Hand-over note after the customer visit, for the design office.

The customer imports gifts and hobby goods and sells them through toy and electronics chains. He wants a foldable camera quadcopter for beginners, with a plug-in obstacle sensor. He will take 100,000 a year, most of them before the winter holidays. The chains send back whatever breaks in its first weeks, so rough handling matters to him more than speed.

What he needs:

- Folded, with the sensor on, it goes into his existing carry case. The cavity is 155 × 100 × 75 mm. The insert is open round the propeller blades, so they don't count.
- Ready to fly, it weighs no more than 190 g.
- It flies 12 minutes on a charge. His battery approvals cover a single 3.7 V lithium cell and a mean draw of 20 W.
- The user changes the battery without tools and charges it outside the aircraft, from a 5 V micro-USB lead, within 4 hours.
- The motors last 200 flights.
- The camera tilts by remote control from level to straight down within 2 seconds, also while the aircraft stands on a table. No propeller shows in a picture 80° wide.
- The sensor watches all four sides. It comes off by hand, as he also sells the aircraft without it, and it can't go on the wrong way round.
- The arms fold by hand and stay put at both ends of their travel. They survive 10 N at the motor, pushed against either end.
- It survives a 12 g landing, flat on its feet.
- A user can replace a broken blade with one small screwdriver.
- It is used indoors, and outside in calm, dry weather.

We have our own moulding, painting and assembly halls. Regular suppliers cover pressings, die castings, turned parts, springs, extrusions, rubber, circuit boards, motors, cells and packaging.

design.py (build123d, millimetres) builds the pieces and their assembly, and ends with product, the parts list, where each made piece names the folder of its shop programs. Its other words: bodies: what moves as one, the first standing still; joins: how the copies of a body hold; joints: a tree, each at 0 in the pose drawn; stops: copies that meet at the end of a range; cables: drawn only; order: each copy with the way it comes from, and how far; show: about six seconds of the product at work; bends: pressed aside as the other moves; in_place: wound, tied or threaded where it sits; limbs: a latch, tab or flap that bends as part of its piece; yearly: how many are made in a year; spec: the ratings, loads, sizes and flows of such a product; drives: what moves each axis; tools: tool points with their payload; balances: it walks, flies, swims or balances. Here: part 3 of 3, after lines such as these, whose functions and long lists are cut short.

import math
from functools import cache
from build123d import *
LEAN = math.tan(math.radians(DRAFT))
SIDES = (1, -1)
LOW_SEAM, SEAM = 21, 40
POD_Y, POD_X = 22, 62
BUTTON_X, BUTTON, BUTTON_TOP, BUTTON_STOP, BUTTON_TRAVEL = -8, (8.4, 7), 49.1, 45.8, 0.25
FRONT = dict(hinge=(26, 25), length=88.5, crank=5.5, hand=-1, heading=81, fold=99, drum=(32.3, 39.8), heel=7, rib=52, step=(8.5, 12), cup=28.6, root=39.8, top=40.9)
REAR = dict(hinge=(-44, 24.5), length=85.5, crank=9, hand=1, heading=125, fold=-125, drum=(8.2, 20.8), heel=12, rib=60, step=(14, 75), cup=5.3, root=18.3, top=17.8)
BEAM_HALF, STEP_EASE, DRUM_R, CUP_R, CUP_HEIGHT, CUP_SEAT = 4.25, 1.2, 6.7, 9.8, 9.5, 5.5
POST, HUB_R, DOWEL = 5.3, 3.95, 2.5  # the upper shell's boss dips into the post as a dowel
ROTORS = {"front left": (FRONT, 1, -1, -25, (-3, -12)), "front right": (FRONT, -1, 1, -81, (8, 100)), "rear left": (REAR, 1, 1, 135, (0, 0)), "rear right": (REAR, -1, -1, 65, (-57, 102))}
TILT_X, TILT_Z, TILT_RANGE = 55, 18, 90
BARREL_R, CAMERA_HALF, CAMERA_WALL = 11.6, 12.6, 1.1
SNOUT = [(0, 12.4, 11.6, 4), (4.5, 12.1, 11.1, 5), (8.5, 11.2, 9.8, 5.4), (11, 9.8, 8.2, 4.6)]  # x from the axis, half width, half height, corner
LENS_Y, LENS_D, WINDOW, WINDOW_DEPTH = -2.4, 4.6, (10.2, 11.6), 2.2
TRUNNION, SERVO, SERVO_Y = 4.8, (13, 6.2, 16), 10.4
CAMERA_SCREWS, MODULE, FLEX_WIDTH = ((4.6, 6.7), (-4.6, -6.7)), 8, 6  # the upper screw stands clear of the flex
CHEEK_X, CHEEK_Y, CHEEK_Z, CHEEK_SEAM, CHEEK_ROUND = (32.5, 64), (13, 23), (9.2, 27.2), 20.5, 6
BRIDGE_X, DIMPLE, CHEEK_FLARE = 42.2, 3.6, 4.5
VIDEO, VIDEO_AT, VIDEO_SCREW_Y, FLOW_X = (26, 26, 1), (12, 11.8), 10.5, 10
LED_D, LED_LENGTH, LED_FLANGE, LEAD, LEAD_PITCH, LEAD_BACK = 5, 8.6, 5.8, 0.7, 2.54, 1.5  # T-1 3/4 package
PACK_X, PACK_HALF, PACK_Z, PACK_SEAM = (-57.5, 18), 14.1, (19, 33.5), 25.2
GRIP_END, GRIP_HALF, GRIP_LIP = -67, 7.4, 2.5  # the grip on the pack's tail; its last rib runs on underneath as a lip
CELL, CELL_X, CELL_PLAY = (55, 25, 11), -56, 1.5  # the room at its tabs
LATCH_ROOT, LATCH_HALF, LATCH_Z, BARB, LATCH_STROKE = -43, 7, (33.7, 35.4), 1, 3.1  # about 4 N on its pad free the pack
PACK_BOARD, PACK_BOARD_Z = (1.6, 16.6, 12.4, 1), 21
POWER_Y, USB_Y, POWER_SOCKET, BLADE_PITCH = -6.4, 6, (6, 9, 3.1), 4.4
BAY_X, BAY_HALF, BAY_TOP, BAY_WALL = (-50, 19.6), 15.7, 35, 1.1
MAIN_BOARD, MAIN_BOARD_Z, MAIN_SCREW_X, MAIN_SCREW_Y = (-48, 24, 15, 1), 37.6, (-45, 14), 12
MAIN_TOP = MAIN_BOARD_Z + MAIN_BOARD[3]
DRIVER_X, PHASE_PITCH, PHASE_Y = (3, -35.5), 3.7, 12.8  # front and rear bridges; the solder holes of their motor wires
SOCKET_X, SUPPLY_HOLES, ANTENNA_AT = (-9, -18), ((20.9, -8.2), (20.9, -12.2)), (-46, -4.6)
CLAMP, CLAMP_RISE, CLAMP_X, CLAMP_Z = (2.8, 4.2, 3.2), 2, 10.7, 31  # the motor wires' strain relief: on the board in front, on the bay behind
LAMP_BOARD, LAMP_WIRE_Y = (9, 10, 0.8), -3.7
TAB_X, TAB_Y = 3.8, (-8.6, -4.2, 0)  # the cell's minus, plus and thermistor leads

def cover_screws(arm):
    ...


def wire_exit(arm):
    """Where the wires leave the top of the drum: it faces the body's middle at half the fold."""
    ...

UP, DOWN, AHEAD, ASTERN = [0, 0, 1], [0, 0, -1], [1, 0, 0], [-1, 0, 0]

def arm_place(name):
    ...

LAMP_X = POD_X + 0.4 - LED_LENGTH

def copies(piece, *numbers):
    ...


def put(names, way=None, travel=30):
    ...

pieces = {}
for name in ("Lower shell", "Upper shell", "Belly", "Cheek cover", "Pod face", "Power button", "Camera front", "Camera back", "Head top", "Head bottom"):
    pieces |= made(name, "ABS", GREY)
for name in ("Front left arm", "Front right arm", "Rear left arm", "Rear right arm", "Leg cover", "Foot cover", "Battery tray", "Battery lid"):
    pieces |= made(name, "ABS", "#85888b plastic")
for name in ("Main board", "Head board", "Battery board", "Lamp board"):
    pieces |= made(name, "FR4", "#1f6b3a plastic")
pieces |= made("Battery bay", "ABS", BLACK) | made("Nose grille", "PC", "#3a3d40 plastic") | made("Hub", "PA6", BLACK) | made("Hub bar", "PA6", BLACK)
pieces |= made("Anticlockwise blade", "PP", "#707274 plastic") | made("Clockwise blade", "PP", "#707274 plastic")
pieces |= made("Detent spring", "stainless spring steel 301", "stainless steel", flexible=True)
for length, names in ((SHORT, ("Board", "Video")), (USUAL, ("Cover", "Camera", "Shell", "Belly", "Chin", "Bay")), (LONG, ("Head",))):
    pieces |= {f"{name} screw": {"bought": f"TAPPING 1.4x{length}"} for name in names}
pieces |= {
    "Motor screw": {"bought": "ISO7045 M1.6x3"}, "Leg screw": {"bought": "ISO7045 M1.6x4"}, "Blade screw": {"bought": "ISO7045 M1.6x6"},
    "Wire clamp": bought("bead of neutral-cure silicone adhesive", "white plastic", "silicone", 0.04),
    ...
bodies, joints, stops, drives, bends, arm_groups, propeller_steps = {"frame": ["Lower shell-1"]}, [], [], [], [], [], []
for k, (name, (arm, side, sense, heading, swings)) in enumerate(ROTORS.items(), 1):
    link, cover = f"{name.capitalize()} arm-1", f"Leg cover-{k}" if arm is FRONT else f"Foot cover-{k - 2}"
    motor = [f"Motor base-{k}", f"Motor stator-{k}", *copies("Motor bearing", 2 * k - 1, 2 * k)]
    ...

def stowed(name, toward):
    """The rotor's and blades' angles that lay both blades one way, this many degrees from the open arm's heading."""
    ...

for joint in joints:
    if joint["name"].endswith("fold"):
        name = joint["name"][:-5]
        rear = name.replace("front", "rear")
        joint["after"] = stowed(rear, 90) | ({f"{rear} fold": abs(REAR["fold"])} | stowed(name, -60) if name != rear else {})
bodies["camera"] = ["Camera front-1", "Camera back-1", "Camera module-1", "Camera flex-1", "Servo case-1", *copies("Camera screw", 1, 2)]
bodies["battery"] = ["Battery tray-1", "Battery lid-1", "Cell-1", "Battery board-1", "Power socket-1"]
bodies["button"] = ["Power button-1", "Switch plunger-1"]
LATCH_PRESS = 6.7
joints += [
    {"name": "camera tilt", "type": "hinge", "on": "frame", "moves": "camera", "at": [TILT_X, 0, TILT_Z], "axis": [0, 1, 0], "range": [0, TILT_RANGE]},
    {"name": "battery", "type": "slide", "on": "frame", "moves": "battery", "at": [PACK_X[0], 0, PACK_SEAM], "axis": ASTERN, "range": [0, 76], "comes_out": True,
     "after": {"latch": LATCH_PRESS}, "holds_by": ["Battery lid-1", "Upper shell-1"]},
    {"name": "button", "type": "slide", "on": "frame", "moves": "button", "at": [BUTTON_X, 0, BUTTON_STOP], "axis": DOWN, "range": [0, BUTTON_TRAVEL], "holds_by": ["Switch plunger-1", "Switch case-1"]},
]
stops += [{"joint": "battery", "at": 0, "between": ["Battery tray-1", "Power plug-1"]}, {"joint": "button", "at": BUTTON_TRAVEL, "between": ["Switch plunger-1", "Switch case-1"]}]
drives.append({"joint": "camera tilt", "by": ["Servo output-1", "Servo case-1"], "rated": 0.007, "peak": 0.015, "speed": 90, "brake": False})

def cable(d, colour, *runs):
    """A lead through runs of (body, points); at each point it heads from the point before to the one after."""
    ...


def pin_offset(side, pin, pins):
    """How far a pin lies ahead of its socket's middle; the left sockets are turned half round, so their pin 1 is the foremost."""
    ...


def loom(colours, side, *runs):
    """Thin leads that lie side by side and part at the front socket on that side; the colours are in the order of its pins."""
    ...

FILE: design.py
def motor_wire(name, k):
    arm, side = ROTORS[name][:2]
    length, y, cup, top, r = arm["length"], arm["crank"], arm["cup"], arm["drum"][1], HUB_R + 0.55
    (hx, hy), spread, high = arm["hinge"], k - 1, arm["root"] - 3 - 0.85 * k
    round_hub = lambda angle, z: (r * math.cos(math.radians(angle)), r * math.sin(math.radians(angle)), z)
    way_out = wire_exit(arm).orientation.Z - 15 * spread
    inside = [(length - 6.4, y + 0.9 * spread, cup + CUP_SEAT + 3.4), (length - 6.5, y + 0.9 * spread, cup + 4.9), (length - 9, y + 0.9 * spread, cup + 2.5)]
    inside += [(x + step, y - 2.25, z + 3.6 + 0.85 * (2 - k)) for x, _, z in cover_screws(arm)[::-1] for step in (2, -2)]
    inside += [(arm["heel"] + 4, y - 1.6, high), round_hub(-48, high), round_hub(-78, high), round_hub(way_out + 33, high + 0.4), round_hub(way_out + 3, top - 1 - 0.85 * k), round_hub(way_out, top + 0.1)]
    hole = DRIVER_X[arm is REAR] + PHASE_PITCH * spread
    if arm is FRONT:
        lane, z = PHASE_Y + 0.8 * (-1, 1, 0)[k], MAIN_TOP + CLAMP_RISE
        loop = [(hx + 1 + spread, hy - 9, top + 2), (hx - 3, lane - 0.4, top + 2.2), (CLAMP_X + 6, lane, z), (CLAMP_X + 2, lane, z), (CLAMP_X - 1.6, lane, z), (hole + 1.2, lane, z - 0.1), (hole, PHASE_Y, MAIN_TOP)]
    else:
        lane, out = hx - 0.8 * spread, BAY_HALF - (CLAMP_Z - LOW_SEAM) * LEAN + CLAMP_RISE
        loop = [(lane + 1, out + 0.6, CLAMP_Z - 4.6), *((lane, out, CLAMP_Z + step) for step in (-2.6, -1.4, 1.4, 2.4)), (hole - 0.8, PHASE_Y + 4.2, MAIN_TOP - 1.4), (hole, PHASE_Y + 2.15, MAIN_TOP + 2.1), (hole, PHASE_Y, MAIN_TOP)]
    on_arm = [(arm_place(name) * Pos(a, side * arm["hand"] * b, c)).position for a, b, c in inside]
    return cable(0.7, ("red", "black", "white")[k], (f"{name} arm", on_arm), ("frame", [(a, side * b, c) for a, b, c in loop]))


def to_socket(x, side, z):
    """Along the gap beside the main board, up to the socket at x."""
    edge = MAIN_BOARD[2]
    return [(20, side * (edge + 0.5), z), (13, side * (edge + 0.9), z), (x + 9, side * (edge + 3.2), z + 0.6), (x + 3, side * (edge + 3.1), MAIN_TOP + 0.4)]


def into_socket(x, side):
    """Round onto the socket's pin at x."""
    edge = MAIN_BOARD[2]
    return [(x + 0.2, side * (edge + 0.6), MAIN_TOP + 1), (x, side * (edge - 0.6), MAIN_TOP + 1)]


TERMINAL_X, TERMINAL_Z = BAY_X[1] + 2.6, PACK_BOARD_Z + PACK_BOARD[3] + POWER_SOCKET[2] / 2 + 0.3
cables = [motor_wire(name, k) for name in ROTORS for k in range(3)]
cables += [cable(1.8, colour, ("frame", [(TERMINAL_X, POWER_Y + s * BLADE_PITCH / 2, TERMINAL_Z), (TERMINAL_X, POWER_Y + s * BLADE_PITCH / 2 - 0.3, TERMINAL_Z + 3), (x, y + 0.3, MAIN_BOARD_Z - 3), (x, y, MAIN_BOARD_Z)]))
           for s, colour, (x, y) in zip(SIDES, ("red", "black"), SUPPLY_HOLES)]
cables += [cable(0.5, colour, ("frame", [(LAMP_X - LAMP_BOARD[2], side * POD_Y + s * LEAD_PITCH / 2, SEAM + LAMP_WIRE_Y), (50.5, side * (POD_Y - 0.6) + s, SEAM + LAMP_WIRE_Y), (46, side * 16.4 + s * 0.4, 37), (40, side * 15, 36.6 + s * 0.3),
                                         *to_socket(x, side, 36.8 + s * 0.3), *into_socket(x, side)]))
           for side in SIDES for s, colour, x in zip(SIDES, ("red", "black"), (SOCKET_X[1] + pin_offset(side, pin, 2) for pin in (2, 1)))]
cables += loom(("#7a4a22", "red", "orange"), 1, ("camera", [(TILT_X, SERVO_Y - SERVO[2], TILT_Z), (TILT_X, -15, TILT_Z)]),
               ("frame", [(TILT_X - 3.5, -19, TILT_Z), (45, -18, TILT_Z), (40.2, -14.6, TILT_Z), (35, -9, 18.5), (30, -6, 22), (29.6, -2.6, 27), (29.8, -1.6, 31.6), (28, 3, 35.4), (24.5, 13.5, 35.8), *to_socket(SOCKET_X[0], 1, 35.8)]))
cables += loom(("black", "red", "white", "yellow"), -1,
               ("frame", [(VIDEO_AT[0] + 12.5, 7, 14.2), (27, 6.6, 14.8), (30, 3.4, 22), (29.8, 1.6, 31.6), (28.6, -3, 35.4), (24.8, -13.5, 35.9), *to_socket(SOCKET_X[0], -1, 35.9)]))
cables += [
    cable(0.2, "#c8781e", ("camera", [(TILT_X + 4, LENS_Y, TILT_Z + MODULE / 2), (TILT_X + 2.6, LENS_Y, TILT_Z + 7), (TILT_X + 0.1, LENS_Y, TILT_Z + BARREL_R - 1.8)])),
    # The flex lies in a double loop behind the camera, which pays out the 18 mm that the tilt takes
    cable(0.2, "#c8781e", ("camera", [(TILT_X - 5, LENS_Y, TILT_Z + BARREL_R - 0.2), (TILT_X - 8, LENS_Y, TILT_Z + 9.4)]),
          ("frame", [(BRIDGE_X + 1.2, LENS_Y, CHEEK_SEAM + 2.9), (BRIDGE_X - 0.8, LENS_Y, CHEEK_SEAM + 1.3), *((x, LENS_Y, z) for x, z in ((38.5, 24), (34.5, 24), (32, 21), (35, 18.5), (38.4, 16), (38, 11.5), (33, 9.2), (29, 10.6), (27, 13.2))), (VIDEO_AT[0] + 12.5, LENS_Y, 13.4)])),
    cable(0.2, "#c8781e", ("frame", [(FLOW_X - 4, 0, 10.4), (-1, 0, 10.6), (-2.6, 0, 12), (-1, 0, 13.4), (VIDEO_AT[0] - 10, 0, 13.3)])),
    # The two wire antennas end free
    cable(0.6, "#b0b0b0", ("frame", [(*ANTENNA_AT, MAIN_TOP), (ANTENNA_AT[0] + 0.6, ANTENNA_AT[1], 43), (ANTENNA_AT[0] + 6, ANTENNA_AT[1], 47.1), (ANTENNA_AT[0] + 26, ANTENNA_AT[1], 47.4)])),
    cable(0.6, "#b0b0b0", ("frame", [(0.5, 11, VIDEO_AT[1] + VIDEO[2]), (-0.5, 10.4, 15), (-4.5, 7, 15.6), (-6, 0, 14.4), (-5.4, -11, 13)])),
]
cables += [cable(0.3, colour, ("battery", [(CELL_X + CELL[0], y, PACK_SEAM), (TAB_X - 1.4, y, PACK_SEAM - 0.6), (TAB_X, y, PACK_BOARD_Z + PACK_BOARD[3])])) for y, colour in zip(TAB_Y, ("black", "red", "white"))]

straight = {f"{name} blade {j}": -swing for name, rotor in ROTORS.items() for j, swing in enumerate(rotor[4], 1)}
packed = {joint: angle for name in ROTORS for joint, angle in stowed(name, -60 if "front" in name else 90).items()}

product = {
    "name": "Folding camera quadcopter",
    "yearly": 100000,
    "pieces": pieces,
    "bodies": bodies,
    "joins": [
        *[[f"Lamp-{k}", f"Pod face-{k}", "glue"] for k in (1, 2)], *[[f"Lamp-{k}", f"Lamp board-{k}", "solder"] for k in (1, 2)],
        *[[part, "Head board-1", "solder"] for part in (*copies("Emitter", 1, 2, 3, 4), "Receiver-1", "Head plug-1")],
        ["Head bottom-1", "Upper shell-1", "snap"], ["Head socket-1", "Main board-1", "solder"], ["Switch case-1", "Main board-1", "solder"],
        ["Barometer foam-1", "Main board-1", "glue"], ["Flow camera-1", "Belly-1", "glue"], ["Camera module-1", "Camera front-1", "glue"],
        ["Camera flex-1", "Camera front-1", "glue"], *[[f"Wire clamp-{k}", "Main board-1" if k < 3 else "Battery bay-1", "glue"] for k in (1, 2, 3, 4)],
        # The case is welded ultrasonically through an energy director that melts away and isn't drawn, and the cell lies on double-sided tape
        ["Battery lid-1", "Battery tray-1", "weld"], ["Cell-1", "Battery tray-1", "glue"], ["Power socket-1", "Battery board-1", "solder"],
    ],
    "joints": joints,
    "stops": stops,
    "bends": bends,
    "limbs": [{"name": "latch", "of": "Battery lid-1", "box": [[GRIP_END - 0.4, -LATCH_HALF - 0.4, LATCH_Z[0] - 0.1], [LATCH_ROOT, LATCH_HALF + 0.4, LATCH_Z[1] + 2]],
               "at": [LATCH_ROOT, 0, sum(LATCH_Z) / 2], "axis": [0, -1, 0], "range": [0, LATCH_PRESS]}],
    "drives": drives,
    "tools": [{"on": "Camera front-1", "at": [TILT_X + SNOUT[-1][0], LENS_Y, TILT_Z], "payload_kg": 0}],
    "balances": True,
    "cables": cables,
    "order": [
        *arm_groups,
        {"group": "camera", "steps": [put("Camera front-1"), put(["Camera module-1", "Camera flex-1"], ASTERN), put(["Servo case-1", "Servo output-1"], ASTERN), put("Camera back-1", ASTERN), put(copies("Camera screw", 1, 2), ASTERN)]},
        {"group": "belly", "steps": [put("Belly-1"), put("Flow camera-1", UP), put("Video board-1", UP), put(copies("Video screw", 1, 2), UP), put("@camera", UP), put("Cheek cover-1", UP), put(copies("Belly screw", 3, 4), DOWN)]},
        *[{"group": f"lamp {k}", "steps": [put(f"Pod face-{k}"), put(f"Lamp-{k}", ASTERN), put(f"Lamp board-{k}", ASTERN)]} for k in (1, 2)],
        {"group": "main board", "steps": [put("Main board-1"), put(["Switch case-1", "Switch plunger-1"], UP), put(["Head socket-1", "Barometer foam-1"], UP)]},
        {"group": "head board", "steps": [put("Head board-1"), put("Head plug-1", DOWN), put(copies("Emitter", 1, 2, 3, 4), UP)]},
        {"group": "head", "steps": [put("Head top-1"), put("@head board", DOWN), put("Receiver-1", UP), put("Head bottom-1", DOWN), put(copies("Head screw", 1, 2), DOWN)]},
        {"group": "battery board", "steps": [put("Battery board-1"), put("Power socket-1", UP)]},
        {"group": "battery", "steps": [put("Battery tray-1"), put("Cell-1", UP), put("@battery board", UP), put("Battery lid-1", UP)]},
        put("Lower shell-1"), put("@belly", DOWN, 40), put(copies("Belly screw", 1, 2), DOWN), put(copies("Chin screw", 1, 2), UP),
        # Each arm goes on open, against its stop; its spring is then pushed down the ramps behind it
        *[put(f"@{name} arm", UP, 50) for name in ROTORS], put(copies("Detent spring", 1, 2, 3, 4), UP),
        put("Power plug-1", UP), put("Battery bay-1", UP), put(copies("Bay screw", 1, 2, 3, 4), UP), put("@main board", UP), put(copies("Board screw", 1, 2, 3, 4), UP),
        {"put": copies("Wire clamp", 1, 2, 3, 4), "in_place": "poured"},
        put("@lamp 1", UP), put("@lamp 2", UP), put("Nose grille-1", UP), put("Power button-1", UP), put("Upper shell-1", UP, 40), put(copies("Shell screw", *range(1, 7)), DOWN, 40),
        *propeller_steps, put("@head", UP), put("@battery", ASTERN, 85),
    ],
    "show": [
        {"move": {"button": BUTTON_TRAVEL}, "seconds": 0.2}, {"move": {"button": 0}, "seconds": 0.2}, {"light": True, "seconds": 0.2},
        {"move": straight, "seconds": 0.4},
        {"move": {f"{name} rotor": 1080 for name in ROTORS} | {"camera tilt": TILT_RANGE}, "seconds": 1.6, "steady": True},
        {"move": {f"{name} rotor": 2160 + packed[f"{name} rotor"] for name in ROTORS} | {"camera tilt": 0}, "seconds": 1.6, "steady": True},
        {"move": {joint: angle for joint, angle in packed.items() if "blade" in joint}, "seconds": 0.5},
        *[{"move": {f"{name} fold": abs(arm["fold"]) for name in ROTORS if ROTORS[name][0] is arm}, "seconds": 0.8} for arm in (REAR, FRONT)],
    ],
    "spec": {"grams": 160, "volts": 3.7, "watts": 20, "run_hours": 0.2,
             "loads": [{"on": f"Motor base-{k}", "newtons": 1, "way": UP} for k in (1, 3)] + [{"on": foot, "newtons": 5, "way": UP} for foot in ("Leg cover-1", "Foot cover-1")]},
}
